**Product:** a portable fusion splicer. It lines up two optical fibres by their cladding and welds them end to end with an electric arc.

**Who and why**
- Fitters joining fibre in homes and street cabinets, often kneeling, outdoors and far from mains power.

**Must work with**
- 125 µm single-mode fibre (G.652), coatings and buffers of 0.25 to 0.9 mm, cords up to 3 mm
- Cleavers that leave 10 to 16 mm of bare glass
- Splice sleeves 60 mm long and up to 3.4 mm thick, shrunk on the tool
- Our 12 V charger (5.5 × 2.1 mm barrel plug) and USB type A memory sticks

**Targets**
- Typical loss of 0.05 dB or less
- Joint made within 12 s of starting; sleeve shrunk in 20 s
- Every joint proof-pulled at 1.96 N or more
- 100 joints with sleeves per charge, one every two minutes
- Battery under 100 Wh for air travel, swapped without tools while the splicer stands
- At most 190 × 165 × 135 mm, screen folded and strap off; at most 1.8 kg
- Carrying points take 60 N together
- Works in a 10 m/s wind
- Screen readable from in front, and from behind and above
- Electrodes changed with one screwdriver, without setting the gap
- No high voltage within reach when opened
- Plastic housings round battery, arc and heater rated UL 94 V-0

**Use**
- Daily knocks from cabinet edges and van floors

**Business**
- 3,000 a year
- Factory cost €450 or less

**Our shop**
- An instrument maker with assembly, calibration, electronics, milling and turning in house. Regular suppliers cover plastics, rubber, castings, forgings, extrusions, sheet metal, springs, ceramics, optics, coatings and catalogue drives.

---

**What the brief comes down to**

- **Alignment.** Loss from a sideways offset d is about 4.34(d/w)² dB. With a mode radius w of 5.2 µm, 0.05 dB allows 0.56 µm. Steps must be far smaller.
- **Energy.** One joint takes 36 W × 15 s for the sleeve, 15 W × 2 s for the arc and 5 W × 120 s for electronics: about 1,170 J. A hundred need 32.5 Wh.
- **Proof pull.** At 1.96 N, friction in the feed matters.
- **Carrying.** I design each strap fitting for 40 N, 80 N together.

**Fitting it into 190 mm**

1. **The screen hangs in front.** Laid flat on top, its 74 mm case, the 78 mm splice plate and the 29 mm heater make 181 mm before walls and bumpers. Hung from a hinge, it takes only about 17 mm of length. Two 0.2 N·m friction hinges hold it anywhere from hanging to upright, where it faces the rear.

2. **The battery lies under everything.** Three 2.6 Ah cells hold 28.9 Wh, enough for 88 joints, so I use six: 11.1 V × 5.2 Ah = 57.7 Wh. A 24 mm pack on the rear would make the tool 196 mm long. Underneath, it leaves the height at 121 mm.

3. **Metal only in the middle of the case.** The shell is die-cast A380 with a 3 mm wall, because it takes the strap screws. Base and deck are PC-ABS V0. Casting their roughly 43,000 mm² at 3 mm as well would add about 250 g and pass 1.8 kg.

**Moving glass by fractions of a micron**

4. **One axis per fibre.** Two axes on one side would stack one guide on another. Instead each groove stand moves along one 45° line, and the two lines cross at 90°. Two cameras look along the same lines, so each sees one stand's travel square on.

5. **Leaf springs guide the stands.** A sliding guide needs play. Each stand sits on two parallel 0.3 mm leaves bent from one strip of spring steel. They must be preset in forming to press the stand on its screw; the model draws them straight, so that preset isn't in it yet.

6. **Geared steppers and M3 × 0.5 screws drive them.** Piezo drives would strain the cost. With a 20-step motor, 1:150 gearing and a 16:32 gear pair, a half step is 0.5 mm / 12,000 = 0.04 µm. Travel is ±0.25 mm.

7. **The feed needs the same motor with faster gearing.** At 1:150 and 1,500 steps/s, 4 mm would take 32 s. At 1:20 it takes 4.3 s. The screws, gears and nuts stay common to all four drives.

8. **The feed runs on ball bushings.** The spring pulls 17 mm below the fibre, which puts about 33 N·mm on a 12 mm bearing. Plain bushes at a friction of 0.15 would take about 0.8 N from a 2 N pull.

**Holding fibre, cord and electrode**

9. **Two sprung jaws per clamp.** The inner jaw presses coating or buffer into a vee. The outer presses a cord into a slot sunk 1.6 mm below the fibre's level, so a 3 mm cord's centre is only 0.1 mm low. Zirconia grooves hold the bare glass, and pins in the cover press it down with about 0.2 N.

10. **The electrodes locate themselves.** Each has two collars that straddle a saddle 6.6 mm long. Play at the saddle's draft leaves the 1.75 mm gap between 1.64 and 1.86 mm. The plate and caps are PBT-GF30 V0, an insulator.

11. **The cover guards wind and voltage.** Foam closes round each fibre. A magnet works a Hall switch that has the main board cut the arc's supply, at an estimated 6 mm of opening.

**Heat, power and carrying**

12. **The sleeve sits in a thin aluminium vee.** It is 0.3 mm thick, 62 mm long and held only at its ends, so the middle heats first and drives air outwards. The trough nears 200 °C, so the housing and lids are PPS-GF40; PC-ABS would soften.

13. **The pack slides out to the right.** Pushing a thumb tab 3.5 mm on the left frees it, and a sprung ejector moves it 14 mm out. A flared rail stops a pack that is upside down.

14. **The strap pulls on the shell.** Steel brackets stand on spacers through the rubber. At 40 N, acting 1.7 mm from the middle of a 9 × 1 mm tongue, bending is 68 / 1.5 = 45 MPa.

**Making it at 3,000 a year**

- *Base, deck, wind cover, screen and pack shells:* injection-moulded PC-ABS; drafted, with cored bosses.
- *Top plate, caps, presser holder, heater housing and lids:* moulded in glass-filled grades.
- *Shell:* die-cast, then drilled, tapped and painted.
- *Bench, feed brackets, stages, clamp jaws:* extruded, cut and machined. This serves the cost aim, since little metal is milled away.
- *Bumpers, port cover, key mats:* compression-moulded rubber.
- *Leaves, brackets, clamp lids:* stamped. *Trough, shims:* laser-cut. *Heater window:* milled from sheet.
- *Lead screws:* turned in 303 stainless steel.
- *Bought:* motors, cameras, display, cells, arc module, hinges, ball bushings, grooves, electrodes, magnets and strap.

**Order of assembly**

1. Fit latch, ejector and bay plug to the base; add shell, main board and arc module.
2. Fit keys, top plate and fan to the deck.
3. Build drives and stands on the bench. Bond both grooves on one gauge wire, in a jig seated in the camera bores, then fit cameras with the shims that give a sharp image.
4. Screw bench and feed units under the plate; set the clamps on the gauge wire.
5. Add electrodes, caps, cover, heater and monitor.
6. Stand the deck beside the shell, plug in its leads and lower it.
7. Fit bumpers (the upper ones' screws hold the deck), then brackets and strap.
8. Close the pack, slide it in and calibrate.

**Check against the brief**

| Target | Verdict |
|---|---|
| Loss 0.05 dB | To be tested |
| Joint in 12 s | To be tested; feed 4.3 s, alignment about 2 s, arc 2 s, then the pull |
| Sleeve in 20 s | To be tested |
| Proof pull 1.96 N | Missed at one end: the spring gives 2.2 N fully fed in but 1.8 N at the outer stop. The feed spring must become stronger; until then the joint must be made at least 3 mm in, where it gives 2.1 N before drag from pins and foam, which is to be tested |
| 100 joints a charge | To be tested; 207,700 / 1,170 = 177 estimated |
| Under 100 Wh | Met, 57.7 Wh |
| Battery swap | Met; the strap must be swung aside |
| Size | Met: 172 × 149 × 121 mm over bumpers and hanging strap rings, of 190 × 165 × 135 |
| Mass | Met, 1.6 kg estimated of 1.8 |
| Carrying 60 N | To be tested; the D-ring's open joint is the doubtful place |
| Wind | To be tested |
| Screen view | Met in angle, hanging to upright; a brightness for daylight must still be specified |
| Electrode change | Met for tool and setting: two screws a cap, and the collars set the gap. The arc at 1.64 to 1.86 mm, plus moulding tolerance, is to be tested |
| No voltage when open | To be tested |
| V-0 housings | Met by grade for the mouldings, if certified down to 1.2 mm, for the walls of the pack's screw wells and the thinnest places of the wind cover. Not shown for the heater's PC window, which needs a V-0 grade |
| Fibres and cleaves | Met in the splice unit: a 10 mm cleave's coating stops 1 mm short of the grooves; at 16 mm the whole inner pad still grips coating. To be tested in the heater: a 3 mm cord holds its end clamps about 3 mm open |
| Sleeves, charger, USB | Sleeves met: 62 mm trough, its vee holding 3.4 mm level with the end clamps. Charger to be tested: its plug fits the jack in the pack, but three full cells in series stand at 12.6 V, so the pack's charging circuit must step 12 V up. USB to be tested: the type A socket sits behind the case wall, which a thick stick may foul; the window must then grow |
| Cost | Not costed; the parts must be priced against €450 before release. Extrusions, common drives and catalogue motors serve it |

**Weak spots still open**

- The rubber is there for daily knocks, but the case has no drop or sealing rating. The buyer must say what drops and rain it has to stand, and it must be tested to that.
- Play in the last gear pair alone is about 1 µm at the stand on reversal, so the last approach must always come from one side.

design.py (build123d, millimetres) builds the pieces and their assembly, and ends with product, the parts list, where each made piece names the folder of its shop programs. Its other words: bodies: what moves as one, the first standing still; joins: how the copies of a body hold; joints: a tree, each at 0 in the pose drawn; stops: copies that meet at the end of a range; couples: gears, screws, belts and cables; followers: pushed along until they touch; springs: their two ends; cables: drawn only; order: each copy with the way it comes from, and how far; show: about six seconds of the product at work; yearly: how many are made in a year; spec: the ratings, loads, sizes and flows of such a product. Part 1 of 3:

FILE: design.py
"""Four-motor clad-alignment fusion splicer. +x is its rear, -y its right side, where the battery comes out."""
from collections import namedtuple
from functools import cache
from math import acos, cos, pi, radians, sin, sqrt, tan

from build123d import *


WALL, DRAFT, PLAY, GLUE = 2, 1, 0.2, 0.15
PILOT, HARD_PILOT, PASS, BOSS = 1.8, 1.9, 2.5, 4.8  # for 2.2 thread-forming screws; the wider pilot in brittle PPS
M2_PASS = 2.2
MAGNET_D, MAGNET_H, GRIP_D, GRIP_H = 4, 2, 6, 3  # the small magnets, and those of the clamps and the wind cover

# Body: half of its plan at the deck, (x, y, corner radius)
PLAN = [(-66, 53.5, 5), (-53, 61, 6), (-41, 61), (-40, 62), (52, 62, 6), (74, 57.5, 5)]
BASE_Z, BAY_Z, SEAM_Z, SKIRT_Z, CHEEK_Z, DECK_Z, PANEL_Z = 3, 5.2, 35, 80, 88.5, 91, 92.5
SHELL_WALL, SHELL_FLOOR, CHEEK_X, TAB_X, TAB_Y = 3, 37.5, 52, 16, 57.6
PORT = (32, 68, 49, 62)
TOWERS = [(x, s * y) for x, y in ((-58.8, 40), (62, 18)) for s in (1, -1)]
BOARD_Z, BOARD_T, BOARD = 48, 1.6, (-30, 56, -56, 56)
BOARD_SCREWS, BOARD_R, BOARD_HOLE = [(-25, -50), (-25, 50), (27, -50), (50, 50)], 3, 2.7
Socket = namedtuple("Socket", "at series poles turn")
SERIES, USB = {"GH": (1.25, 4), "PH": (2, 6), "VH": (3.96, 10), "SHD": (0.5, 5)}, (42, -47.8)  # step from pole to pole, and height, of the wire sockets; the USB type A socket
SOCKETS = {name: Socket(*row) for name, *row in (
    ("battery", (49.5, -8), "VH", 3, 90), ("heater", (49.5, 32), "VH", 4, 270), ("fan", (52, 10), "PH", 2, 90), ("arc", (-25, -10), "PH", 5, 90),
    ("align right", (-21, -27), "PH", 4, 0), ("align left", (-21, 27), "PH", 4, 0), ("feed right", (-3, -27), "PH", 4, 0), ("feed left", (-3, 27), "PH", 4, 0),
    ("heater lid", (28, -36), "GH", 5, 0), ("cover", (18, 50), "GH", 3, 0), ("backlights", (-12, 50), "GH", 4, 0), ("keys", (-25, 10), "GH", 10, 90),
    ("display", (20, 26), "SHD", 30, 0), ("camera right", (-10, -9), "SHD", 20, 90), ("camera left", (-10, 9), "SHD", 20, 90),
    ("sensors right", (-5, -48), "GH", 8, 0), ("sensors left", (15.5, 41), "GH", 8, 0))}
ARC_X, ARC_Z, ARC_EARS = -47, 42, 26

# Bumpers: outlines in (x, z)
BUMPER_IN, BUMPER_OUT, BUMPER_WRAP = 62, 68, 55.5
SLEEVE_D, SLEEVE_L, FLANGE_D, FLANGE_T = 4.5, 3.5, 7, 0.5  # the screws tighten on sleeves, not on rubber
SIDE_X, UPPER_Z, LOWER_Z = 46.5, 85, 42.5
HORN = [(-80, 76, 3), (-85.5, 99, 4), (-61, 97.5, 10), (-51, 92, 10)]
UPPER = HORN + [(-39, 91.5, 3), (-36, 90.5, 3), (-32, 92.5, 3), (47, 92.5, 8), (56, 91, 10), (72, 103), (72, 75.5), (48, 75.5, 2), (45, 76.5, 2), (-35, 76.5, 2), (-38, 76, 2)]
POST = [(68.5, -61), (68.5, -68), (78.5, -68), (83.5, -62), (83.5, -56.5), (76.5, -56.5)]  # plan: it wraps the corner
POST_CAP, POST_Z = [(68, -58.5), (68, -68.4), (79, -68.4), (84, -62), (84, -56), (73, -56)], (73, 116.5, 121)
SADDLE = [(-27, 95), (-16, 79, 2), (16, 79, 2), (27, 95)]
UPPER_DIMPLES = [(-67.5, 87), (-30.5, 85), (31.5, 85), (59, 83)]
LOWER = [(-88, 0, 6), (-88, 25, 10), (-72, 47.5, 5), (-36, 47.5, 12), (-26, 51, 12), (16, 51, 12), (26, 47.5, 12), (79.5, 47.5, 5), (79.5, 0, 3), (66, 0, 2),
         (66, 33, 2), (36, 33, 12), (26, 36.5, 12), (-22, 36.5, 12), (-32, 33, 12), (-55.5, 33, 2), (-55.5, 0, 2)]
WING = [(-85.5, 2.5, 4), (-85.5, 24, 8), (-71, 44.5, 1), (-71, 2.5, 1)]
LOWER_DIMPLES = [(-27.5, 43), (-9.5, 44), (8.5, 44), (26.5, 43)]
WING_HOLES, LEG_X, LEG_HOLES = [(-77.5, 7.5), (-77.5, 23.5)], (-61.5, 72), (8, 34.5)

# Deck and keys
NOSE = [(-81.5, 80), (-81, 91), (-78.5, 95.3), (-74.5, 96.5), (-62, 93.6), (-53, PANEL_Z), (-52.5, 80)]
NOSE_Y, NOTCH_X, NOTCH_Y, NOTCH_Z, PANEL_X = 55, -61, 20, 86, -36
KEY_X, KEY_Y, KEY_PITCH, KEY_D, KEY_TOP = -45.7, 33.5, 13.5, 10.4, 94.2
KEY_LAMPS = [(KEY_X + 4.2, KEY_Y + KEY_PITCH / 2), (KEY_X + 4.2, KEY_PITCH / 2 - KEY_Y)]
KEYS = [(KEY_X, s * KEY_Y + k * KEY_PITCH) for s in (1, -1) for k in (1, 0, -1)]
KEYBOARD_Z, KEYBOARD, KEY_SOCKET = 86, (-58.7, -37.7, -53.5, 53.5), (-53.5, 0)
KEYBOARD_SCREWS = [(x, s * y) for x, y in ((-55.8, 40), (KEY_X, 9)) for s in (1, -1)]
DECK_LUGS = [(-SIDE_X, 57.8), (SIDE_X, 58.8)]
PLATE = (-35.7, 42.7, -47.5, 47.5)
PLATE_SCREWS = [(x, s * y) for x, y in ((-31.5, 35), (39, 42)) for s in (1, -1)]

# Wind cover: side outlines in (x, z), half end outlines in (y, z)
COVER_X, COVER_Z, KNUCKLE_R, KNUCKLE, LUG, COVER_OPEN = -23.5, 97, 4.3, (34, 47.7), (48, 59), 98
COVER = [(-18.9, 85), (-18.5, 99), (-13, 108), (-6, 111), (20, 111), (23, 105.5), (27, 105.5), (35, 94), (35.2, 85)], [(58.3, 85), (58, 94), (46, 111)]
HUMP = [(-21, 85), (-20.5, 106), (-12.5, 115), (27, 115), (31, 85)], [(26.5, 85), (25, 110), (22.5, 115)]
HUMP_PLAN = [(-24, 13), (-10, 30), (40, 30)]
LAMP_HOOD = [(-26.3, 85), (-26, 105), (-22, 110), (-12, 110), (-11, 85)], [(10, 85), (9, 110)]
FINGER_TAB = [(20, 85), (20.5, 114), (25.8, 114), (31, 121), (35.2, 121), (36, 85)], [(23.5, 85), (22.5, 112), (14.5, 121)]
FIBRE_HOOD = [(2, 85), (2.5, 102.5), (11.5, 102.5), (12, 85)], [(59.8, 85), (59.5, 99), (56.5, 102.5)]
BADGE, BADGE_Z = [(-11.5, 11.5, 2), (-2.5, 20.5, 2), (22.5, 20.5, 2), (26, 17, 2)], 117
COVER_MAGNETS = [(30, -41), (30, 41)]  # the first holds it shut, the second works its sensor
GRIP_RIBS = [(28.8, 118.4), (27.3, 116.4)]  # on the finger tab
SEAL, SEAL_T, SEAL_Y, SEAL_ROOM = (5.6, 4, 0.5), 4, 54.7, 2.8  # foam under and over the fibre, squeezed by 30%

# Splice unit, about the splice point
SPLICE_X, SPLICE_Z = 7, 98
PLATE_TOP, PLATE_UNDER = DECK_Z - SPLICE_Z, CHEEK_Z - SPLICE_Z
BENCH_IN, DRIVE_WALL, BENCH_A, BENCH_X, PAD_H = 30, 4, 20, 35.7, 2.5
BENCH_SCREWS = [(s * 32, t * 13.5) for s in (1, -1) for t in (1, -1)]
STAND_A, STAND_T, STAND_U, STAND_W, PUSH_W, ALIGN = 12.5, 10, -12, -13, -10, 0.25
LEAF_T, LEAF_R, LEAF_SPAN, LEAF_FOOT, STAND_PITCH = 0.3, 1.2, 14, 16.6, 6
LEAF_SCREWS = [(s * 14.3, t * 2.8) for s in (1, -1) for t in (1, -1)]
GROOVE_A, GROOVE_LEAD, GROOVE_FOOT, GROOVE_X, GROOVE_Z, LEAD_IN_Z = (3, 7), 9, 12, 3, -7, 1.5
MODULE, PINION_TEETH, WHEEL_TEETH, SCREW_PITCH, MOTOR_HOLES = 0.5, 16, 32, 0.5, 4.5
CENTRES = MODULE * (PINION_TEETH + WHEEL_TEETH) / 2
THREAD_END, COLLAR_Z, WHEEL_Z, WHEEL_T, SCREW_L, PINION_Z, PINION_L, SHAFT_L = 8.1, 9, 10, 3, 15, 6, 7.5, 10
FEED_IN, FEED_OUT, FEED_X, FEED_Z, FEED, STAGE_L, STAGE_X, NECK_X = 26, 43, 18.5, -19.5, 4, 13, 12.7, 7
ROD_D, ROD_X, ROD_Z, POCKET, SPRING_D, FEED_WIRE, SPRING_WIRE = 4, 7.5, -17, 9, 4.5, 0.3, 0.4
BUSH_D, BUSH_L, NUT_D = 8, 12, 5  # linear ball bushing LM4UU; the lead screws' bronze nuts
FEED_SCREWS = [(s * 14, -a) for s in (1, -1) for a in (FEED_IN - DRIVE_WALL / 2, FEED_OUT + DRIVE_WALL / 2)]
CLAMP_A, CLAMP_L, CLAMP_Z, CLAMP_SCREW, CLAMP_SCREW_A, CLAMP_PIN, CLAMP_PIN_D, CLAMP_MAGNET = 29, 24, -4, 4.5, 34, (11, -0.5), 3, -11
PAD, PAD_T, FLOOR_Z, LID_Z, LID_T, LID_R = (4, 6, 0.5), 1.5, -1.6, 3.2, 0.8, 0.8
RIDGE_X, GUIDE_L, ANVIL_L, ANVIL_Z, ANVIL_VEE, JACKET_W = 2.4, 2, 11.5, -0.1, -0.3, 3.2
JAW_Y, JAW_L, FLOAT, BRIDGE_Z, BRIDGE_W, CLAMP_SPRING_D, CLAMP_SPRING_L = (-5, 5), 8, (-0.4, 2), 9.4, 17, 5.2, 7
ARC_GAP, ELECTRODE_L, SADDLE_X, SADDLE_L, SADDLE_Y, SADDLE_Z, CONTACT_X, CONTACT_Z = 1.75, 22.5, 17.5, 6.6, 5.5, 2.2, 22.1, (-7, -3.5, -2)
CAP, CAP_T, CAP_SKIRT, CAP_Z = [(-5.8, 10.1, 2), (3.6, 10.1, 3), (7.6, 4.4, 3)], 2, 1.3, -3
CAMERA_SCREW, FLANGE, SHIM_T, SHIM_HOLE = 7.5, (19, 12, 1), 0.5, 8.2
HOLDER_Z, HOLDER_T, HOLDER_SCREWS, LAMP_X, LAMP_LEAD = 11, 1.6, [(0, -12), (0, 12)], 6.5, (-15, 26)
PRESSER_A, PRESSER_D, PRESSER_HEAD, PRESSER_L, PRESSER_PLAY, PRESSER_SPRING_D, PRESSER_WIRE, ROOF_Z = 5, 2.5, 3.5, 8.7, (-0.7, 1.5), 3.2, 0.2, 15

# Monitor, about its hinge: x into the case, z toward the hinge
HINGE_X, HINGE_Z, TILT, SWING = -74, 89.5, 30, (-31.5, 150)
MONITOR, MONITOR_FRONT, MONITOR_SEAM, MONITOR_BACK = (-55, 55, -87, -13), -5.5, -2.5, 6.5
DISPLAY, CUSHION, CUSHION_T = (-52.75, 52.75, -83.7, -16.5), (88, 40, 2), 1.5  # the standard 4.3 inch panel, 105.5 x 67.2
SCREEN, ARM_Y, RAIL_Y = (-47.5, 47.5, -74.5, -20.5), 19.7, 16
ARM_FRONT = [(MONITOR_SEAM, 7.3), (-5, 6), (-7.2, 2.5), (-7.2, -8), (MONITOR_FRONT, -10), (MONITOR_FRONT, -14.5), (MONITOR_SEAM, -14.6)]
ARM_RAIL = [(MONITOR_SEAM, 3.6), (-9.3, 3.5), (-9.3, -7), (MONITOR_FRONT, -14), (MONITOR_SEAM, -14.1)]
ARM_BACK = [(MONITOR_SEAM, 7.3), (2.5, 7.1), (MONITOR_BACK, 3.5), (MONITOR_BACK, -17), (MONITOR_SEAM, -17.2)]
ARM_SCREWS, ARM_SEAT, CASE_WALL, HINGE_SCREWS = [(s * 11, -7.5) for s in (1, -1)], 4, 1.4, [(-2.5, 28), (3.5, 28), (3.5, 36)]
BARB_Y, BARB_W, BARB_X, BARB, LIP_X = (-30, 30), 7, -0.3, 0.55, 1.2  # the back snaps onto the bezel's lower lip

# Sleeve heater
HEATER, HEATER_Z, FIBRE_X, HEATER_PIN, HEATER_OPEN = (47, 66, -53, 53), 107, 59, (70.5, 99), 95
HEATER_LID = [(46.9, 90), (47.3, 113), (49, 115), (61.5, 115), (70, 107.8), (76, 101.5), (76.2, 90)]
LID_Y, END_Y, END_HALF, EAR_Z, PIN_D, PIN_L = 33.5, 43.4, 9.2, 96, 2.5, 25.5
END_TAB, TAB_HALF = [(47.1, HEATER_Z), (47, 112.6), (41, 116), (41.5, 117.5), (49, 115.4), (53, 115.4), (53, HEATER_Z)], 6.5
HEATER_LUGS, HEATER_BOSS = [s * y for s in (1, -1) for y in (29, END_Y - 4.7, END_Y + 4.7)], 52.5
TROUGH_L, TROUGH_Z, TROUGH_T, TROUGH_SCREW, LID_MAGNET, ELEMENT_L, ELEMENT_T = 62, 104.2, 0.3, 28, 19, 60, 0.2
WINDOW_Y, WINDOW_Z, WINDOW_T, WINDOW_R, WINDOW_SCREW, WINDOW_HOLE = -34, 101.5, 1, 0.6, 10.5, 2.3
FAN_X, FAN_Z, FAN_SCREWS = 56.5, 81.5, [(-8, -8), (8, 8)]

# Battery pack, where it is home
PACK = [(-54, -66), (65, -66), (65, -39), (30, -39), (30, 52), (-54, 52)]
PACK_Z, PACK_SEAM, PACK_TOP, PACK_OUT = 5.4, 13.5, 29.5, 58
PACK_SCREWS = [(-49.5, -50), (60.5, -60), (25.5, -34), (-49.5, 43), (25.5, 30)]
JACK_X, JACK_Z, GAUGE, GAUGE_TAIL, SOCKET_X = 52, 14.5, (-50.5, -2, 7.5, 27), -10, 53.5
LABEL = (-43, 13, -39, 25)
LATCH_Y, LATCH_W, LATCH_X, LATCH_POST, LATCH_H, LATCH = 43, 8.6, 27.5, 48.2, 4.5, 3.5
THUMB, THUMB_H, PLUG_SCREWS, CELLS_X = (53, 56, 66), 7, [(-4, 13), (4, 13)], (-44.3, 21.3)
EJECTOR_X, EJECTOR_POST, EJECTOR_H, EJECT, EJECTOR_SPRING_D, EJECTOR_WIRE, POST_W = 39.8, -16.3, 5.5, 14, 4, 0.5, 4.4
RAIL_Z, RAIL_T, RAIL_FLARE = 9.7, 1.7, 3

# Strap fittings
BRACKET_Y, BRACKET_Z, BRACKET_SCREW, BRACKET_T, HAT, TONGUE_HALF, CURL_R, RING_Z = 67, 87.5, 11.3, 1, 4.5, 4.5, 1.2, 77.8
SPACER_D = 5  # between bracket and shell
RING_WIRE, RING_R, RING_BEND, RING_DROP, RING_GAP, RING_LEAN = 2, 8.5, 3, 4, 1, 15
HOOK_SLOPE, HOOK_L, EYE_L, STRAP_SLOPE, STRAP_W, STRAP_RUN = 40, 26, 10, 24, 18, 53


# ---- Outlines and features

def poly(points, r=0, inset=0):
    """A face through (a, b) or (a, b, corner radius)."""
    wire = Wire.make_polygon([p[:2] for p in points])
    face = Face(wire.offset_2d(-inset, kind=Kind.INTERSECTION) if inset else wire)
    for a, b, radius in ((*p, r)[:3] for p in points):
        if radius:
            face = face.fillet_2d(max(radius - inset, 0.5), [face.vertices().sort_by_distance((a, b))[0]])
    return face


def rect(a0, a1, b0, b1, r=0, inset=0):
    (a0, a1), (b0, b1) = sorted((a0, a1)), sorted((b0, b1))
    return poly([(a0, b0), (a1, b0), (a1, b1), (a0, b1)], r, inset)


def oblong(a, b, long, high, r=0):
    return rect(a - long / 2, a + long / 2, b - high / 2, b + high / 2, r)


def discs(places, d):
    return [Face(Wire.make_circle(d / 2, Plane((a, b, 0)))) for a, b in places]


def both(half):
    """A plan from its half at +y."""
    return [(p[0], -p[1], *p[2:]) for p in half] + half[::-1]


def mirrored(half):
    """An outline from its half at +x."""
    return half + [(-p[0], *p[1:]) for p in half[::-1]]


def pad(faces, start, end, along="Z", draft=DRAFT, mode=Mode.ADD):
    """Extrudes outlines from start to end, narrowing by the draft. Along Z they are (x, y), along Y (x, z), along X (y, z)."""
    plane, axis = {"Z": (Plane.XY, Vector(0, 0, 1)), "Y": (Plane.XZ, Vector(0, 1, 0)), "X": (Plane.YZ, Vector(1, 0, 0))}[along]
    way = axis if end > start else -axis
    laid = [Pos(axis * start) * (plane * f) for f in (faces if isinstance(faces, list) else [faces])]
    return extrude([f if f.normal_at().dot(way) > 0 else -f for f in laid], abs(end - start), taper=draft, mode=mode)


def cut(faces, start, end, along="Z", draft=DRAFT):
    return pad(faces, start, end, along, draft, Mode.SUBTRACT)


def trim(faces, start, end, along="Z", draft=0):
    return pad(faces, start, end, along, draft, Mode.INTERSECT)


def lug(side, y0, y1):
    """A lug from its side outline, with draft on its two cheeks."""
    with BuildPart() as p:
        pad(side, y0, y1, "Y", 0)
        box = side.bounding_box()
        trim(rect(-100, 100, y0, y1), box.min.Y, box.max.Y + 1, draft=0.6)
    return p.part


def shroud(side, end, inset=0, r=1.2, plan=None):
    """A faceted body from its side outline and half of its end outline, with round edges; inset gives the room inside."""
    with BuildPart() as p:
        pad(poly(side, inset=inset), -80, 80, "Y", 0)
        trim(poly([(-y, z) for y, z in end] + end[::-1], inset=inset), -100, 100, "X")
        if plan:
            trim(poly(both(plan), inset=inset), 85, 125, draft=10)
        if r and not inset:
            fillet(p.edges().filter_by(lambda e: e.center().Z > end[0][1] + 0.1), r)
    return p.part


Bore = namedtuple("Bore", "at along kind d depth")  # kind: drill, flat, ream or tap
PITCH = {1.6: 0.35, 2: 0.4, 2.5: 0.45, 3: 0.5}


def bores(places, along, kind, d, depth, frame=Location()):
    return [Bore((frame * Pos(at)).position, (frame * Pos(along)).position - frame.position, kind, d, depth) for at in places]


def drilled(h):
    """Diameter and depth of the drill that goes first."""
    return {"tap": (h.d - PITCH.get(h.d, 0), h.depth + 2 * PITCH.get(h.d, 0)), "ream": (round(h.d - 0.1, 1), h.depth + 0.6)}.get(h.kind, (h.d, h.depth))


def drill(holes):
    for h in holes:
        (d, deep), frame = drilled(h), Plane(h.at, z_dir=h.along)
        point = 0 if h.kind == "flat" else d / 2 / tan(radians(59))
        steps = [(0, -0.3), (h.d / 2, -0.3), (h.d / 2, h.depth), (d / 2, h.depth), (d / 2, deep), (0, deep + point)]
        add(frame * turned(list(dict.fromkeys(steps))), mode=Mode.SUBTRACT)


def turned(profile):
    """A body of revolution about z from (radius, z)."""
    return Solid.revolve(Plane.XZ * poly(profile), 360, Axis.Z)


# ---- Body

@cache
def hull():
    with BuildPart() as p:
        pad(poly(both(PLAN)), DECK_Z, BASE_Z)
    return p.part


def inner_plan(inset):
    return poly(both(PLAN), inset=inset)


@cache
def base_outer():
    with BuildPart() as p:
        add(hull())
        trim(oblong(0, 0, 200, 200), 0, SEAM_Z)
        pad([oblong(x, s * 22, 2.4, 24) for x in (-63, 71) for s in (1, -1)], BASE_Z, 0.8, draft=5)  # skids
        pad(rect(PACK[0][0], PACK[1][0], PACK[0][1], -55), BAY_Z, BASE_Z)  # sill of the bay
        cut(discs(TOWERS, 6), 0, SEAM_Z - WALL, draft=0.6)
        cut(rect(THUMB[0] - 0.5, THUMB[1] + LATCH + 0.5, 56.5, 70), 0, BAY_Z + THUMB_H + 5.3)  # for the latch's thumb tab
    return p.part


def make_base():
    """The rail meets a pack that comes in askew or upside down at the mouth, 18 mm before the blades; its flare leads a good one in."""
    front, (wing, step), (side, back) = PACK[0][0] - 0.3, PACK[2], PACK[4]
    rail = [(side + 0.3 + RAIL_FLARE, -63), (side + 0.3, -57), (side + 0.3, step + 5)]
    with BuildPart() as p:
        add(base_outer())
        cut(inner_plan(WALL + 1), SEAM_Z, BAY_Z)
        cut(poly([(front - 0.5, SEAM_Z + 1), (front, BAY_Z), (wing + 0.3, BAY_Z), (wing + 0.8, SEAM_Z + 1)]), -70, -50, "Y", 0)  # mouth of the bay
        pad(discs(TOWERS, 8.7) + [oblong(x - 3.3, y, 3.6, 7) for x, y in TOWERS[:2]], BASE_Z + 1, SEAM_Z, draft=0.6)
        pad([rect(front - 1.6, front, -56, back), rect(side + 0.3, side + 0.3 + RAIL_T, step + 4, 27)]
            + [oblong(x, back + 3.6, 1.7, 7.2) for x in (-35, 10)], BAY_Z, PACK_SEAM)  # guides and stops
        pad(poly(rail + [(x + RAIL_T, y) for x, y in rail[::-1]]), BAY_Z, RAIL_Z)
        beside = [s * (LATCH_W / 2 + PLAY + 0.75) for s in (1, -1)]
        pad([oblong(41.4, LATCH_Y + k, 22.2, 1.5) for k in beside] + [oblong(EJECTOR_X + k, -20, 1.5, 32) for k in beside], BAY_Z, BAY_Z + 3)
        posts = {(LATCH_POST, LATCH_Y): LATCH_H, (EJECTOR_X, EJECTOR_POST): EJECTOR_H}
        for at, high in posts.items():
            pad(oblong(*at, POST_W, POST_W), BAY_Z, BAY_Z + high + PLAY)
        plug = [(SOCKET_X + x, step + y) for x, y in PLUG_SCREWS]
        pad(discs(plug, BOSS) + [oblong(SOCKET_X, step + 3, 12, 1.5)], BAY_Z, 9.5)
        cut(discs(TOWERS, 6), 0, SEAM_Z - WALL, draft=0.6)
        cut(discs(TOWERS, 2.9), SEAM_Z, 0, draft=0)
        cut(discs(plug, PILOT), 11, BASE_Z + 1.2, draft=0)
        cut(discs(posts, PILOT), 12, 0, draft=0)
        cut([oblong(46, y, 20, 2, 0.9) for y in range(6, 35, 4)], BAY_Z, 0, draft=0)  # air inlet
    return p.part


BRACKET_SCREWS = [(s * BRACKET_SCREW, BRACKET_Z) for s in (1, -1)]

ARC_SCREWS = [(ARC_X, s * ARC_EARS) for s in (1, -1)]
SHELL_BORES = (bores([(x, y, SEAM_Z) for x, y in TOWERS], (0, 0, 1), "tap", 2.5, 9)
               + bores([(x, y, BOARD_Z) for x, y in BOARD_SCREWS], (0, 0, -1), "tap", 2.5, 6)
               + bores([(x, y, ARC_Z) for x, y in ARC_SCREWS], (0, 0, -1), "tap", 2.5, 8)
               + [h for s in (1, -1) for h in bores([(x, s * 62, z) for x, z in BRACKET_SCREWS], (0, -s, 0), "tap", 2.5, 4.2)
                  + bores([(x, s * 62, UPPER_Z) for x in (-SIDE_X, SIDE_X)], (0, -s, 0), "drill", 3.4, 5)
                  + bores([(x, s * (y + 3.4), LOWER_Z) for x, y in ((-SIDE_X, 56.8), (SIDE_X, 57.8))], (0, -s, 0), "tap", 3, 8)])


def port_window():
    return pad(rect(*PORT, 2), -BUMPER_IN, -49, "Y", 2, Mode.PRIVATE)


@cache
def shell_outer():
    with BuildPart() as p:
        add(hull())
        trim(oblong(0, 0, 200, 200), SEAM_Z, DECK_Z)
        pad([oblong(x, 0, 2.6, 112) for x in (-40, 15)], SEAM_Z, PACK_TOP + 0.3, draft=3)  # roof ribs of the bay
    return p.part


@cache
def shell_room():
    with BuildPart() as p:
        pad(inner_plan(SHELL_WALL), DECK_Z, SHELL_FLOOR, draft=1.4)
        cut(discs(BOARD_SCREWS, 6.5), SHELL_FLOOR, BOARD_Z, draft=3)
        cut(discs(TOWERS + ARC_SCREWS, 6.5), SHELL_FLOOR, ARC_Z, draft=3)
        cut([oblong(x, s * 57, 7, 6.4) for x in (-SIDE_X, SIDE_X) for s in (1, -1)], SHELL_FLOOR, LOWER_Z + 3.5, draft=3)
        rim = [(CHEEK_X, SKIRT_Z), (CHEEK_X - 0.5, CHEEK_Z), (TAB_X, CHEEK_Z), (TAB_X - 0.2, DECK_Z)]
        pad(poly([(-90, 95), (-90, SKIRT_Z)] + [(-x, z) for x, z in rim] + rim[::-1] + [(90, SKIRT_Z), (90, 95)]), -70, 70, "Y", 0)
        pad(oblong(45, 0, 24, 50, 4), SHELL_FLOOR, SEAM_Z, draft=3)  # for air and the battery lead
    return p.part


@cache
def shell_casting():
    with BuildPart() as p:
        add(shell_outer())
        add([shell_room(), port_window()], mode=Mode.SUBTRACT)
    return p.part


def make_shell():
    with BuildPart() as p:
        add(shell_casting())
        drill(SHELL_BORES)
    return p.part


def make_port_cover():
    """It closes the USB socket; a lip snaps in behind the wall."""
    x0, x1, z0, z1 = PORT
    with BuildPart() as p:
        pad(inner_plan(1.2), z1 + 1, z0 - 1)
        add(port_window(), mode=Mode.INTERSECT)
        with BuildPart():
            pad(inner_plan(3.9), z1 + 1, z0 - 1, draft=1.4)
            trim(rect(x0 + 2, x1 - 4, z0 - 0.5, z1 + 0.5), -BUMPER_IN, -45, "Y")
        cut(inner_plan(5), z1 + 1, z0 - 1, draft=1.4)
        cut(oblong(x0 + 4, (z0 + z1) / 2, 2, 7, 0.9), -BUMPER_IN, -59.3, "Y", 0)  # nail nick
    return p.part


def sleeve_y(x, z):
    """Where the sleeve of a bumper screw stands on the shell's drafted wall."""
    return PLAN[2 if x < 0 else 3][1] - (DECK_Z - z - SLEEVE_D / 2) * tan(radians(DRAFT))


def screw_seats(z):
    for x in (-SIDE_X, SIDE_X):
        pad(discs([(x, z)], 10.5), -BUMPER_OUT + 1.5, -BUMPER_OUT - 0.6, "Y", 10)
        cut(discs([(x, z)], FLANGE_D + PLAY), -BUMPER_OUT - 1, -sleeve_y(x, z) - SLEEVE_L + FLANGE_T, "Y", 0)
        cut(discs([(x, z)], SLEEVE_D), -BUMPER_OUT, -50, "Y", 0)


@cache
def make_upper_bumper_right():
    with BuildPart() as p:
        pad(poly(UPPER), -BUMPER_IN, -BUMPER_OUT, "Y", 0)
        fillet(p.faces().sort_by(Axis.Y)[0].edges(), 1.5)
        with BuildPart() as horn:
            pad(poly(HORN[:2] + [(-61, 97.5, 6), (-52, 93, 2), (-52, 76, 2)]), -BUMPER_IN, -BUMPER_WRAP, "Y", 0)
            fillet(horn.faces().sort_by(Axis.Y)[-1].edges(), 1.5)
        pad(poly(POST, 2), POST_Z[0], POST_Z[1], draft=0)
        with BuildPart() as cap:
            pad(poly(POST_CAP, 4), POST_Z[1], POST_Z[2], draft=0)
            fillet(cap.faces().sort_by(Axis.Z)[-1].edges(), 3.5)
        pad(rect(-54, 78, 76.6, DECK_Z - 1), -BUMPER_IN, -BUMPER_WRAP - 1.6, "Y", 0)
        add(hull(), mode=Mode.SUBTRACT)
        cut(poly(both(PLAN)), DECK_Z, PANEL_Z, draft=0)
        cut(poly(SADDLE), -BUMPER_OUT, -BRACKET_Y, "Y", 0)
        cut(discs(UPPER_DIMPLES, 5.2), -BUMPER_OUT, -64.5, "Y", 8)
        cut([oblong(x, 86.5, 2, 16, 0.9) for x in (-75.5, -59)], -BUMPER_OUT, -66.8, "Y", 0)
        cut([oblong(x, 101, 2.2, 26, 1) for x in (72.6, 76.2)] + [oblong(74.4, 80.5, 5.4, 9, 2)], -BUMPER_OUT, -64, "Y", 0)  # ribs of the post
        cut([oblong(x, 104, 2.4, 20, 1) for x in (73, 77, 80.8)], -BUMPER_WRAP, -61, "Y", 0)
        cut(discs(BRACKET_SCREWS, SPACER_D + PLAY), -BUMPER_OUT, -50, "Y", 0)
        screw_seats(UPPER_Z)
    return p.part


@cache
def make_lower_bumper_right():
    with BuildPart() as p:
        pad(poly(LOWER), -BUMPER_IN, -BUMPER_OUT, "Y", 0)
        fillet(p.faces().sort_by(Axis.Y)[0].edges(), 1.2)
        corners = [(-68, 0, 2), (-68, 47.5, 2), (76, 47.5, 3), (76, 0, 2), (66, 0, 2), (66, PACK_TOP + 1), (-55.5, PACK_TOP + 1), (-55.5, 0, 2)]
        pad(poly(corners), -BUMPER_IN, -BUMPER_WRAP, "Y", 0)  # hugs the corners and carries the base
        add(hull(), mode=Mode.SUBTRACT)
        cut(poly(WING), -BUMPER_OUT, -66.8, "Y", 0)
        pad(discs(WING_HOLES, 7.5), -66.8, -67.6, "Y", 10)
        cut(discs(WING_HOLES, 4.6) + discs(LOWER_DIMPLES, 5), -BUMPER_OUT, -64, "Y", 8)
        cut([oblong(x + k * 3.4, 23.5, 1.8, 42, 0.8) for x in LEG_X for k in (-1, 0, 1)], -BUMPER_OUT, -66, "Y", 0)
        eyes = [(x, z) for x in LEG_X for z in LEG_HOLES]
        pad(discs(eyes, 7), -66, -BUMPER_OUT, "Y", 0)
        cut(discs(eyes, 4.4), -BUMPER_OUT, -63.5, "Y", 0)
        screw_seats(LOWER_Z)
    return p.part


def make_upper_bumper_left():
    return make_upper_bumper_right().mirror(Plane.XZ)


def make_lower_bumper_left():
    return make_lower_bumper_right().mirror(Plane.XZ)


# ---- Deck and keys

def knuckle(foot):
    """Side outline of a hinge barrel of the wind cover, carried down to z = foot."""
    with BuildSketch() as s:
        add(discs([(COVER_X, COVER_Z)], 2 * KNUCKLE_R))
        add(poly([(COVER_X + k * (KNUCKLE_R + lean), z) for k, lean, z in ((-1, 0.1, foot), (1, 0.1, foot), (1, 0, COVER_Z), (-1, 0, COVER_Z))]))
    return s.face()


NOSE_END = [(NOSE_Y + 0.2, SKIRT_Z), (NOSE_Y, 92), (49, 96.5), (30, 97)]
DECK_SIDE_HOLES = ([h for x, y in DECK_LUGS for s in (1, -1) for h in bores([(x, s * y, UPPER_Z)], (0, -s, 0), "flat", 4, 4.2)]
                   + [h for s in (1, -1) for h in bores([(COVER_X, s * LUG[1], COVER_Z)], (0, -s, 0), "flat", 2.98, LUG[1] - LUG[0] + 0.2)])


@cache
def deck_outer():
    with BuildPart() as p:
        pad(inner_plan(0.2), SKIRT_Z, PANEL_Z)
        cut(rect(PANEL_X, 90, -70, 70), DECK_Z, PANEL_Z + 1, draft=-DRAFT)
        add(shroud(NOSE, NOSE_END, r=0))
        for s in (1, -1):
            add(lug(knuckle(DECK_Z - 1), s * LUG[0], s * LUG[1]))
        pad([oblong(SPLICE_X + 0.25, s * SEAL_Y, 5.1, SEAL[1]) for s in (1, -1)], DECK_Z, SPLICE_Z - SEAL_ROOM)  # under the fibre seals
        cut(rect(*PLATE, 3, -PLAY), CHEEK_Z, DECK_Z, draft=-DRAFT)
        cut(rect(-95, NOTCH_X + 0.2, -NOTCH_Y - 0.2, NOTCH_Y + 0.2), 98, NOTCH_Z)
        cut(rect(-95, PLAN[0][0] + 0.1, -NOTCH_Y, NOTCH_Y), NOTCH_Z, SKIRT_Z)
        cut(rect(-70, NOTCH_X, -5, 5), NOTCH_Z, SKIRT_Z + WALL)  # the display's lead slides over this sill as it winds round the arm
        seam = [(-53, 55), (-39, 57), (-38, 56), (-38, 41), (-39.5, 38), (-39.5, 0)]
        for s in (1, -1):
            inner = [(-53, 54), (-39.4, 55.9), (-39, 55.5), (-39, 41.2), (-40.5, 38.2), (-40.5, 0)]
            cut(poly([(x + 0.9, s * y) for x, y in seam + inner[::-1]]), PANEL_Z + 1, PANEL_Z - 0.4, draft=0)  # seam round the keys
    return p.part


@cache
def deck_room():
    with BuildPart() as p:
        pad(inner_plan(WALL + 0.2), SKIRT_Z, PANEL_Z - WALL)
        cut(rect(PANEL_X - WALL, 90, -70, 70), CHEEK_Z, PANEL_Z, draft=0)
        with BuildPart(mode=Mode.ADD):
            add(shroud([NOSE[0][:1] + (70,)] + NOSE[1:-1] + [(-52.5, 70)], [(NOSE_Y + 0.4, 70)] + NOSE_END[1:], WALL))
            trim(rect(-90, -54, -60, 60), SKIRT_Z, 100)
            cut(rect(PLAN[0][0] + 0.1, PLAN[0][0] + WALL + 0.4, -60, 60), 100, SKIRT_Z, draft=0.6)
        cut(rect(-95, NOTCH_X + WALL, -NOTCH_Y - WALL - 0.3, NOTCH_Y + WALL + 0.3), 98, NOTCH_Z - WALL)
        cut(rect(-95, PLAN[0][0] + WALL, -NOTCH_Y - WALL, NOTCH_Y + WALL), NOTCH_Z - WALL, SKIRT_Z)
        pad([oblong(COVER_X, s * sum(LUG) / 2, 4.6, 7) for s in (1, -1)], CHEEK_Z, COVER_Z - 3.4)
        pad(discs([(SPLICE_X, s * SEAL_Y) for s in (1, -1)], 1.8), CHEEK_Z, DECK_Z + 1.5)
    return p.part


def make_deck():
    hinge = [(HINGE_X + x, s * y) for x, y in HINGE_SCREWS for s in (1, -1)]
    fan = [(FAN_X + x, y) for x, y in FAN_SCREWS]
    with BuildPart() as p:
        add(deck_outer())
        add(deck_room(), mode=Mode.SUBTRACT)
        for s in (1, -1):
            cut(poly([(-CHEEK_X - 0.3, SKIRT_Z - 1), (0.3 - CHEEK_X, CHEEK_Z), (CHEEK_X - 0.3, CHEEK_Z), (CHEEK_X + 0.3, SKIRT_Z - 1)]), s * 57, s * 65, "Y", 0)
        cut([rect(-TAB_X - PLAY, TAB_X + PLAY, s * TAB_Y, s * 65) for s in (1, -1)] + [rect(*PLATE, 3, -PLAY)], SKIRT_Z, DECK_Z, draft=0)
        pad([oblong(x, s * (y - 2), 8, 4.2) for x, y in DECK_LUGS for s in (1, -1)], PANEL_Z - WALL + 0.3, UPPER_Z - 4)
        pad([oblong(x + k * 1.6, y, 8.6, 12, 1.5) for (x, y), k in zip(PLATE_SCREWS, (-1, -1, 1, 1))], CHEEK_Z, CHEEK_Z - 2.4)  # seats of the top plate
        pad(discs(PLATE_SCREWS, BOSS), CHEEK_Z - 1, CHEEK_Z - 7.5)
        pad(discs(KEYBOARD_SCREWS, BOSS), PANEL_Z - 1, KEYBOARD_Z)
        pad([oblong(KEY_X + k * 7.1, s * KEY_Y, 1.4, 38) for k in (1, -1) for s in (1, -1)], PANEL_Z - 1, KEYBOARD_Z + 0.8)  # squeeze the mats' rims by a fifth
        pad(discs(hinge, BOSS) + [oblong(x - 2.4, y, 2, 3) for x, y in hinge[:2]], 94.6, HINGE_Z)
        pad(discs([(FAN_X, 0)], 21) + discs(fan, BOSS), CHEEK_Z, FAN_Z)  # duct from the fan to the heater
        cut(discs([(FAN_X, 0)], 18.2), FAN_Z, CHEEK_Z)
        cut(discs(KEYBOARD_SCREWS, PILOT), KEYBOARD_Z, PANEL_Z - 1, draft=0.6)
        cut(discs(hinge, PILOT), HINGE_Z, 94.5, draft=0.6)
        cut(discs(fan, PILOT), FAN_Z, DECK_Z - 1.5, draft=0.6)
        cut(discs(PLATE_SCREWS, PILOT) + discs([(HEATER_BOSS, s * END_Y) for s in (1, -1)], PASS) + discs(KEYS, KEY_D + 0.6) + discs(KEY_LAMPS, 1.5), SKIRT_Z, 95, draft=0)
        cut(discs([(FAN_X, 0)], 14.5) + [oblong(FAN_X, s * 28, 5, 9, 2) for s in (1, -1)], SKIRT_Z, DECK_Z, draft=0)  # air and leads
        cut(poly([(HINGE_X - 2.4, SKIRT_Z - 1), (HINGE_X - 2.2, HINGE_Z + 2.2), (HINGE_X + 2.2, HINGE_Z + 2.2), (HINGE_X + 2.4, SKIRT_Z - 1)]), -24, 24, "Y", 0)
        drill(DECK_SIDE_HOLES)
    return p.part


def make_key_mat():
    r, top = KEY_D / 2, KEY_TOP - KEYBOARD_Z
    with BuildPart() as p:
        pad(oblong(0, 0, 15.6, 2 * KEY_PITCH + 13, 1), 0, 1, draft=0)
        with Locations([(0, k * KEY_PITCH) for k in (-1, 0, 1)]):
            add(turned([(0, 0), (6.2, 0), (6.2, 1), (r, 2.6), (r, top, 0.8), (0, top)]))
            add(turned([(0, 0), (5.6, 0), (5.6, 0.8), (4.6, 2.4), (1.6, 2.4), (1.5, 1.7), (0, 1.7)]), mode=Mode.SUBTRACT)  # rolling web and plunger
        cut(discs([(KEY_LAMPS[0][0] - KEY_X, KEY_PITCH / 2)], 2.6), 0, 1, draft=0)
    return p.part


def make_key_board():
    with BuildPart() as p:
        pad(rect(*KEYBOARD, 1), 0, BOARD_T, draft=0)
        cut(discs(KEYBOARD_SCREWS, 2.4), 0, BOARD_T, draft=0)
    return p.part


def make_main_board():
    with BuildPart() as p:
        pad(rect(*BOARD, BOARD_R), 0, BOARD_T, draft=0)
        cut(discs(BOARD_SCREWS, BOARD_HOLE), 0, BOARD_T, draft=0)
    return p.part


# ---- Wind cover

@cache
def cover_outer():
    gusset = poly([(COVER_X, 98), (COVER_X, 101.6), (-16.4, 102), (-18, DECK_Z), (-20, DECK_Z), (-20, 98)])
    with BuildPart() as p:
        add([shroud(*COVER), shroud(*HUMP, r=0.8, plan=HUMP_PLAN), shroud(*LAMP_HOOD, r=0.8), shroud(*FINGER_TAB, r=0.8), shroud(*FIBRE_HOOD, r=0.8)])
        pad(poly(both(BADGE)), 115, BADGE_Z, draft=20)
        cut(poly(both(BADGE), inset=2.6), BADGE_Z, BADGE_Z - 0.5, draft=0)
        cut(discs([(33, y) for y in (-8, 0, 8)], 1.4), 121, 120.3, draft=0)
        for x, z in GRIP_RIBS:
            pad(oblong(x, 0, 1.2, 14, 0.5), z - 1.2, z + 0.5, draft=0)
        for s in (1, -1):
            add([lug(side, s * KNUCKLE[0], s * KNUCKLE[1]) for side in (knuckle(DECK_Z), rect(-20.5, -18, DECK_Z, 99))])
            add([lug(gusset, s * y, s * (y + 1.7)) for y in (KNUCKLE[0], KNUCKLE[1] - 1.7)])
            cut(poly([(-18, 102.5), (-18, 110), (-10.9, 110), (-15.5, 102.5)]), s * 29, s * 41, "Y", 0)  # shoulder facets
        trim(oblong(0, 0, 200, 200), DECK_Z, 130)
    return p.part


COVER_SIDE_HOLES = [h for s in (1, -1) for h in bores([(COVER_X, s * KNUCKLE[1], COVER_Z)], (0, -s, 0), "flat", 3.2, KNUCKLE[1] - KNUCKLE[0] + 0.2)]


def make_wind_cover():
    bosses, roof = [(SPLICE_X + x, y) for x, y in HOLDER_SCREWS], SPLICE_Z + SEAL_ROOM
    with BuildSketch() as under:
        add([rect(-30, COVER_X, 90, COVER_Z - 0.5), poly([(COVER_X, 90), (COVER_X, 94), (-20.7, 94), (-20.6, 90)])])
        add(discs([(COVER_X, COVER_Z)], 2 * KNUCKLE_R), mode=Mode.SUBTRACT)
    with BuildPart() as p:
        add(cover_outer())
        add([shroud(*COVER, WALL), shroud(*HUMP, WALL, plan=HUMP_PLAN), shroud(*LAMP_HOOD, WALL), shroud(*FINGER_TAB, WALL)], mode=Mode.SUBTRACT)
        cut(poly([(SPLICE_X - 3.2, 90), (SPLICE_X - 3, roof), (SPLICE_X + 3, roof), (SPLICE_X + 3.2, 90)]), -65, 65, "Y", 0)  # the fibres pass here
        cut(poly([(-30, 90), (-30, 96), (-27, 96), (-25, 94), (-21.5, 94), (-21.3, 90)]), -12, 12, "Y", 0)  # clears the pad of the top plate
        for s in (1, -1):
            cut(under.face(), s * (KNUCKLE[0] - 1), s * (KNUCKLE[1] + 1), "Y", 0)
        pad(discs(bosses, BOSS), 114, SPLICE_Z + HOLDER_Z)  # seats of the presser holder
        pad(discs([(SPLICE_X, y) for _, y in PRESSERS], 2.4), 114, SPLICE_Z + PRESSER_L + PRESSER_PLAY[1])  # guide the springs and stop the pressers
        cut(discs(bosses, PILOT), 100, 114.8, draft=0)
        with BuildPart():
            pad(discs(COVER_MAGNETS, GRIP_D + 2.6), 106, DECK_Z)
            add(shroud(*COVER, WALL / 2), mode=Mode.INTERSECT)
        cut(discs(COVER_MAGNETS, GRIP_D + GLUE), DECK_Z, DECK_Z + GRIP_H, draft=0)
        cut(discs(COVER_MAGNETS, 3), DECK_Z, 96.5, draft=0)
        drill(COVER_SIDE_HOLES)
    return p.part


def headed(shank):
    """Outline of a hinge pin: its shank from the lead-in up, and a flat head."""
    r, length = shank[-1][0], -shank[0][1]
    return [(0, -length), *shank, (r + 1, 0), (r + 1, 0.6), (r + 0.7, 0.9), (0, 0.9)]


COVER_PIN = headed([(1.2, -22), (1.5, -21.5), (1.5, 0)])
LID_PIN = headed([(0.9, -PIN_L), (1.2, 0.5 - PIN_L), (1.2, -8), (PIN_D / 2, -7.5), (PIN_D / 2, 0)])  # tight only in the first lug


def make_fibre_seal():
    """Two of them shut each fibre port against the wind, round a fibre or a 3 mm cord."""
    with BuildPart() as p:
        pad(oblong(0, 0, *SEAL), 0, SEAL_T, draft=0)
    return p.part


def make_cover_pin():
    with BuildPart() as p:
        add(turned(COVER_PIN))
    return p.part


def strip(spine, t, r):
    """Section of bent sheet: spine runs along one face, the metal lies to its left; r is the inside radius."""
    ways = [(Vector(*b) - Vector(*a)).normalized() for a, b in zip(spine, spine[1:])]
    near, far = [], []
    for at, come, go in zip(spine, ways[:1] + ways, ways + ways[-1:]):
        turn, half = come.cross(go).Z, (come + go) / (1 + come.dot(go))
        near.append((*at, r + t * (turn > 0) if abs(turn) > 1e-6 else 0))
        far.append((at[0] - half.Y * t, at[1] + half.X * t, r + t * (turn < 0) if abs(turn) > 1e-6 else 0))
    return poly(near + far[::-1])


LAMP_U, PRESSERS = (LAMP_X + HOLDER_Z) / sqrt(2), [(0, -PRESSER_A), (0, PRESSER_A)]
LAMPS = [Rot(0, s * 45, 0) for s in (-1, 1)]

LAMP_BORES = [h for at in LAMPS for h in bores([(0, 0, LAMP_U)], (0, 0, -1), "drill", 3.1, 2, at)]


@cache
def holder_outer():
    with BuildPart() as p:
        pad(poly(mirrored([(11.5, HOLDER_Z), (11.3, 4.9), (10.3, 4.9), (5.8, HOLDER_Z - HOLDER_T)])), -4, 4, "Y", 0)
        trim(oblong(0, 0, 30, 7), HOLDER_Z, 0, draft=DRAFT)
        pad(oblong(0, 0, 2 * LAMP_X, 30, 2), HOLDER_Z, HOLDER_Z - HOLDER_T)
        pad(discs(PRESSERS, 6), HOLDER_Z - HOLDER_T, 3.2)
    return p.part


@cache
def holder_moulding():
    with BuildPart() as p:
        add(holder_outer())
        cut([poly([(s * LAMP_X, HOLDER_Z), (s * (LAMP_X + 6), HOLDER_Z), (s * (LAMP_X + 6), HOLDER_Z - 6)]) for s in (1, -1)], -5, 5, "Y", 0)
        cut(discs(PRESSERS, PRESSER_HEAD + PLAY), HOLDER_Z, PRESSER_L - 1 + PRESSER_PLAY[0], draft=0)
        cut(discs(PRESSERS, PRESSER_D + PLAY) + discs(HOLDER_SCREWS, PASS), HOLDER_Z, 0, draft=0)
    return p.part


def make_presser_holder():
    """Its sleeves guide the pressers and take a swab's push; its wings aim the backlights at the cameras."""
    with BuildPart() as p:
        add(holder_moulding())
        drill(LAMP_BORES)
    return p.part


# ---- Splice unit

SADDLES, CONTACTS = [(s * SADDLE_X, t * SADDLE_Y) for s in (1, -1) for t in (1, -1)], [(s * CONTACT_X, 0) for s in (1, -1)]
FEED_SCREWS_BOTH = [(x, s * y) for x, y in FEED_SCREWS for s in (1, -1)]
PAD_PLAN = (PLATE[0] - SPLICE_X + 0.8, -28.4, -20, 20)


def about_splice(points):
    return [(x - SPLICE_X, y) for x, y in points]


@cache
def plate_outer():
    with BuildPart() as p:
        pad(rect(PLATE[0] - SPLICE_X, PLATE[1] - SPLICE_X, *PLATE[2:], 3), PLATE_UNDER, PLATE_TOP)
        pad(rect(*PAD_PLAN, 3), PLATE_TOP, PLATE_TOP + PAD_H, draft=10)
        pad([oblong(s * SADDLE_X, 0, long, wide) for s in (1, -1) for long, wide in ((2.4, 2 * SADDLE_Y), (SADDLE_L, 3.2))], PLATE_TOP, -0.1, draft=0.6)  # electrode saddles
        pad(discs(SADDLES, 6.2), PLATE_TOP, SADDLE_Z)
        cut(discs([(0, 0)], 2), -30, 30, "X", 0)
        pad(discs(CONTACTS, 5), PLATE_TOP, CONTACT_Z[1])
        cut(discs(SADDLES, 3), SADDLE_Z, PLATE_TOP + 1, draft=0)  # for M2 inserts
        cut(discs(about_splice(COVER_MAGNETS[:1]), GRIP_D + GLUE), PLATE_TOP, PLATE_TOP - GRIP_H, draft=0)
    return p.part


def make_top_plate():
    with BuildPart() as p:
        add(plate_outer())
        cut(rect(PAD_PLAN[0] + 2.2, PAD_PLAN[1] - 2.2, -9.5, 9.5, 1), PLATE_UNDER, PLATE_TOP)
        pad(discs(about_splice(COVER_MAGNETS[:1]), GRIP_D + 2.4), PLATE_UNDER, PLATE_UNDER - 1.8)
        cut(discs(about_splice(COVER_MAGNETS[:1]), GRIP_D + GLUE), PLATE_TOP, PLATE_TOP - GRIP_H, draft=0)
        stands = [rect(-6 * s, 5 * s, 0, -18.5 * s, 1) for s in (1, -1)]  # the nearer edge stops a stand before its flexure yields
        openings = stands + [oblong(0, 0, 28, 10, 1)] + [oblong(0, s * (FEED_IN + FEED_OUT) / 2, 2 * NECK_X + 0.6, FEED_OUT - FEED_IN + 0.6) for s in (1, -1)]
        cut(openings + [oblong(*about_splice([LAMP_LEAD])[0], 4.5, 7, 1)], PLATE_UNDER, PLATE_TOP, draft=0)
        cut(discs(about_splice(PLATE_SCREWS) + FEED_SCREWS_BOTH, PASS) + discs(BENCH_SCREWS, 2.8) + discs(CONTACTS, 2 + GLUE), PLATE_UNDER, -1, draft=0)
    return p.part


@cache
def cap_outer():
    with BuildPart() as p:
        pad(poly(both(CAP)), CAP_Z, SADDLE_Z + CAP_T)
    return p.part


def make_electrode_cap():
    """It tightens on the inserts, and its pad then presses the electrode into the saddle."""
    with BuildPart() as p:
        add(cap_outer())
        cut(poly(both(CAP), inset=CAP_SKIRT), CAP_Z, SADDLE_Z, draft=0.6)
        cut(oblong(CAP[0][0], 0, 4, 2.7), CAP_Z, 1.3)
        cut(discs([(0, s * SADDLE_Y) for s in (1, -1)], M2_PASS), 0, 10, draft=0)
    return p.part


HALVES = [Location(), Rot(0, 0, 180)]  # the right half of the unit, and the left
SLANT = Rot(0, -45, 0)  # x along U, z along W
ALIGNER = SLANT * Pos(0, -STAND_A, 0)
ALIGN_DRIVE = ALIGNER * Location(Plane((-BENCH_IN - DRIVE_WALL, 0, PUSH_W), (0, 0, 1), (1, 0, 0)))  # z along the screw, the motor at +x
FEED_DRIVE = Location(Plane((0, -FEED_OUT, FEED_Z), (0, 0, -1), (0, -1, 0)))
CAMERA = SLANT * Location(Plane((-BENCH_IN - DRIVE_WALL, 0, 0), (0, 0, 1), (1, 0, 0)))


def drive_bores(frame, z):
    """For a lead screw's nut and its motor, from the wall's face at z."""
    along, deep = (0, 0, -1 if z else 1), DRIVE_WALL + 1
    return (bores([(0, 0, z)], along, "ream", NUT_D - 0.02, deep, frame) + bores([(CENTRES, 0, z)], along, "ream", 4.03, deep, frame)
            + bores([(CENTRES, s * MOTOR_HOLES, z) for s in (1, -1)], along, "drill", 1.8, deep, frame))


VEE_IN, VEE_OUT, FLANGE_Z = BENCH_IN * sqrt(2), (BENCH_IN + DRIVE_WALL) * sqrt(2), PLATE_UNDER - DRIVE_WALL
BENCH_HALF = [(2, 2 - VEE_OUT, 2), (VEE_OUT + FLANGE_Z, FLANGE_Z), (BENCH_X, FLANGE_Z), (BENCH_X, PLATE_UNDER), (VEE_IN + FLANGE_Z, PLATE_UNDER), (VEE_IN + FLANGE_Z, FLANGE_Z)]
BENCH = [p[:2] for p in BENCH_HALF] + [(0, -VEE_IN)] + [(-p[0], p[1]) for p in BENCH_HALF[::-1]]
BENCH_BORES = bores([(x, y, PLATE_UNDER) for x, y in BENCH_SCREWS], (0, 0, -1), "tap", 2.5, 9) + [
    h for half in HALVES for h in drive_bores(half * ALIGN_DRIVE, 0)
    + bores([(0, 0, 0)], (0, 0, 1), "ream", 8.03, 5, half * CAMERA)
    + bores([(s * CAMERA_SCREW, 0, 0) for s in (1, -1)], (0, 0, 1), "tap", 2, 5, half * CAMERA)
    + bores([(STAND_U + u, y, -BENCH_IN - DRIVE_WALL) for u, y in LEAF_SCREWS], (0, 0, 1), "tap", 2, 5, half * ALIGNER)]


def make_bench():
    """The fixed base: a vee whose walls carry the cameras, flexures and alignment drives."""
    with BuildPart() as p:
        pad(poly(BENCH), -BENCH_A, BENCH_A, "Y", 0)
        drill(BENCH_BORES)
    return p.part


def make_camera_shim():
    """Cut from 0.1 to 1 thick; the fitter takes the one that makes the gauge wire sharp."""
    with BuildPart() as p:
        pad(oblong(0, 0, *FLANGE), 0, SHIM_T, draft=0)
        cut(discs([(0, 0)], SHIM_HOLE) + discs([(s * CAMERA_SCREW, 0) for s in (1, -1)], M2_PASS), 0, SHIM_T, draft=0)
    return p.part


LEAF_TOP = BENCH_IN + STAND_W - LEAF_T
FLEXURE = [(-LEAF_FOOT, 0), (LEAF_T - LEAF_SPAN / 2, 0), (LEAF_T - LEAF_SPAN / 2, LEAF_TOP), (LEAF_SPAN / 2 - LEAF_T, LEAF_TOP), (LEAF_SPAN / 2 - LEAF_T, 0), (LEAF_FOOT, 0)]


def make_flexure():
    """Two parallel leaves bent from one strip: they guide a stand without play and return it."""
    with BuildPart() as p:
        pad(strip(FLEXURE, LEAF_T, LEAF_R), -STAND_T / 2, STAND_T / 2, "Y", 0)
        cut(discs(LEAF_SCREWS + [(s * STAND_PITCH / 2, 0) for s in (1, -1)], M2_PASS), 0, BENCH_IN, draft=0)
    return p.part


STAND = ([(STAND_U + s * LEAF_SPAN / 2, STAND_W) for s in (-1, 1)] + [((GROOVE_Z + x) / sqrt(2), (GROOVE_Z - x) / sqrt(2)) for x in (GROOVE_X, -GROOVE_X)]
         + [(STAND_U - LEAF_SPAN / 2, -5)])
STAND_BORES = bores([(STAND_U + s * STAND_PITCH / 2, 0, STAND_W) for s in (1, -1)], (0, 0, 1), "tap", 2, 5)


def make_stand():
    with BuildPart() as p:
        pad(poly(STAND), -STAND_T / 2, STAND_T / 2, "Y", 0)
        drill(STAND_BORES)
    return p.part


def gear(teeth, phase=0):
    """Outline of an involute spur gear, 20 degrees, with backlash."""
    pitch, angle = MODULE * teeth / 2, radians(20)
    base, root, tip = pitch * cos(angle), pitch - 1.25 * MODULE, pitch + MODULE
    half = lambda r: (pi / 2 - 0.1) / teeth + tan(angle) - angle - tan(acos(min(base / r, 1))) + acos(min(base / r, 1))
    at = lambda r, a: (r * cos(a), r * sin(a))
    edges = []
    for k in range(teeth):
        a = (k + phase) * 2 * pi / teeth
        up, down = ([at(r, a + s * half(r)) for r in (root, pitch, tip)] for s in (-1, 1))
        edges += [Edge.make_three_point_arc(*up), Edge.make_line(up[2], down[2]), Edge.make_three_point_arc(*down[::-1]), Edge.make_line(down[0], at(root, a + 2 * pi / teeth - half(root)))]
    return Face(Wire(edges))


def make_wheel():
    with BuildPart() as p:
        pad(gear(WHEEL_TEETH, 0.5), 0, WHEEL_T, draft=0)
        cut(discs([(0, 0)], 2.94), 0, WHEEL_T, draft=0)
    return p.part


def dee(d):
    return (discs([(0, 0)], d)[0] & rect(-d, d, -d, d / 2 - 0.5)).face()


def make_pinion():
    """Long enough for the wheel to travel with its screw."""
    with BuildPart() as p:
        pad(gear(PINION_TEETH), 0, PINION_L, draft=0)
        cut(dee(2.9), 0, PINION_L, draft=0)
    return p.part


LEAD_SCREW = [(0, 0), (1.1, 0), (1.5, 0.4), (1.5, THREAD_END), (1.15, THREAD_END), (1.15, COLLAR_Z), (2.25, COLLAR_Z), (2.25, WHEEL_Z), (1.5, WHEEL_Z), (1.5, WHEEL_Z + WHEEL_T), (0.6, SCREW_L), (0, SCREW_L)]


def make_lead_screw():
    """M3 x 0.5 with a knurled seat for the wheel. Its nose pushes a stand, its other end a stage; thread and ends are greased."""
    with BuildPart() as p:
        add(turned(LEAD_SCREW))
    return p.part
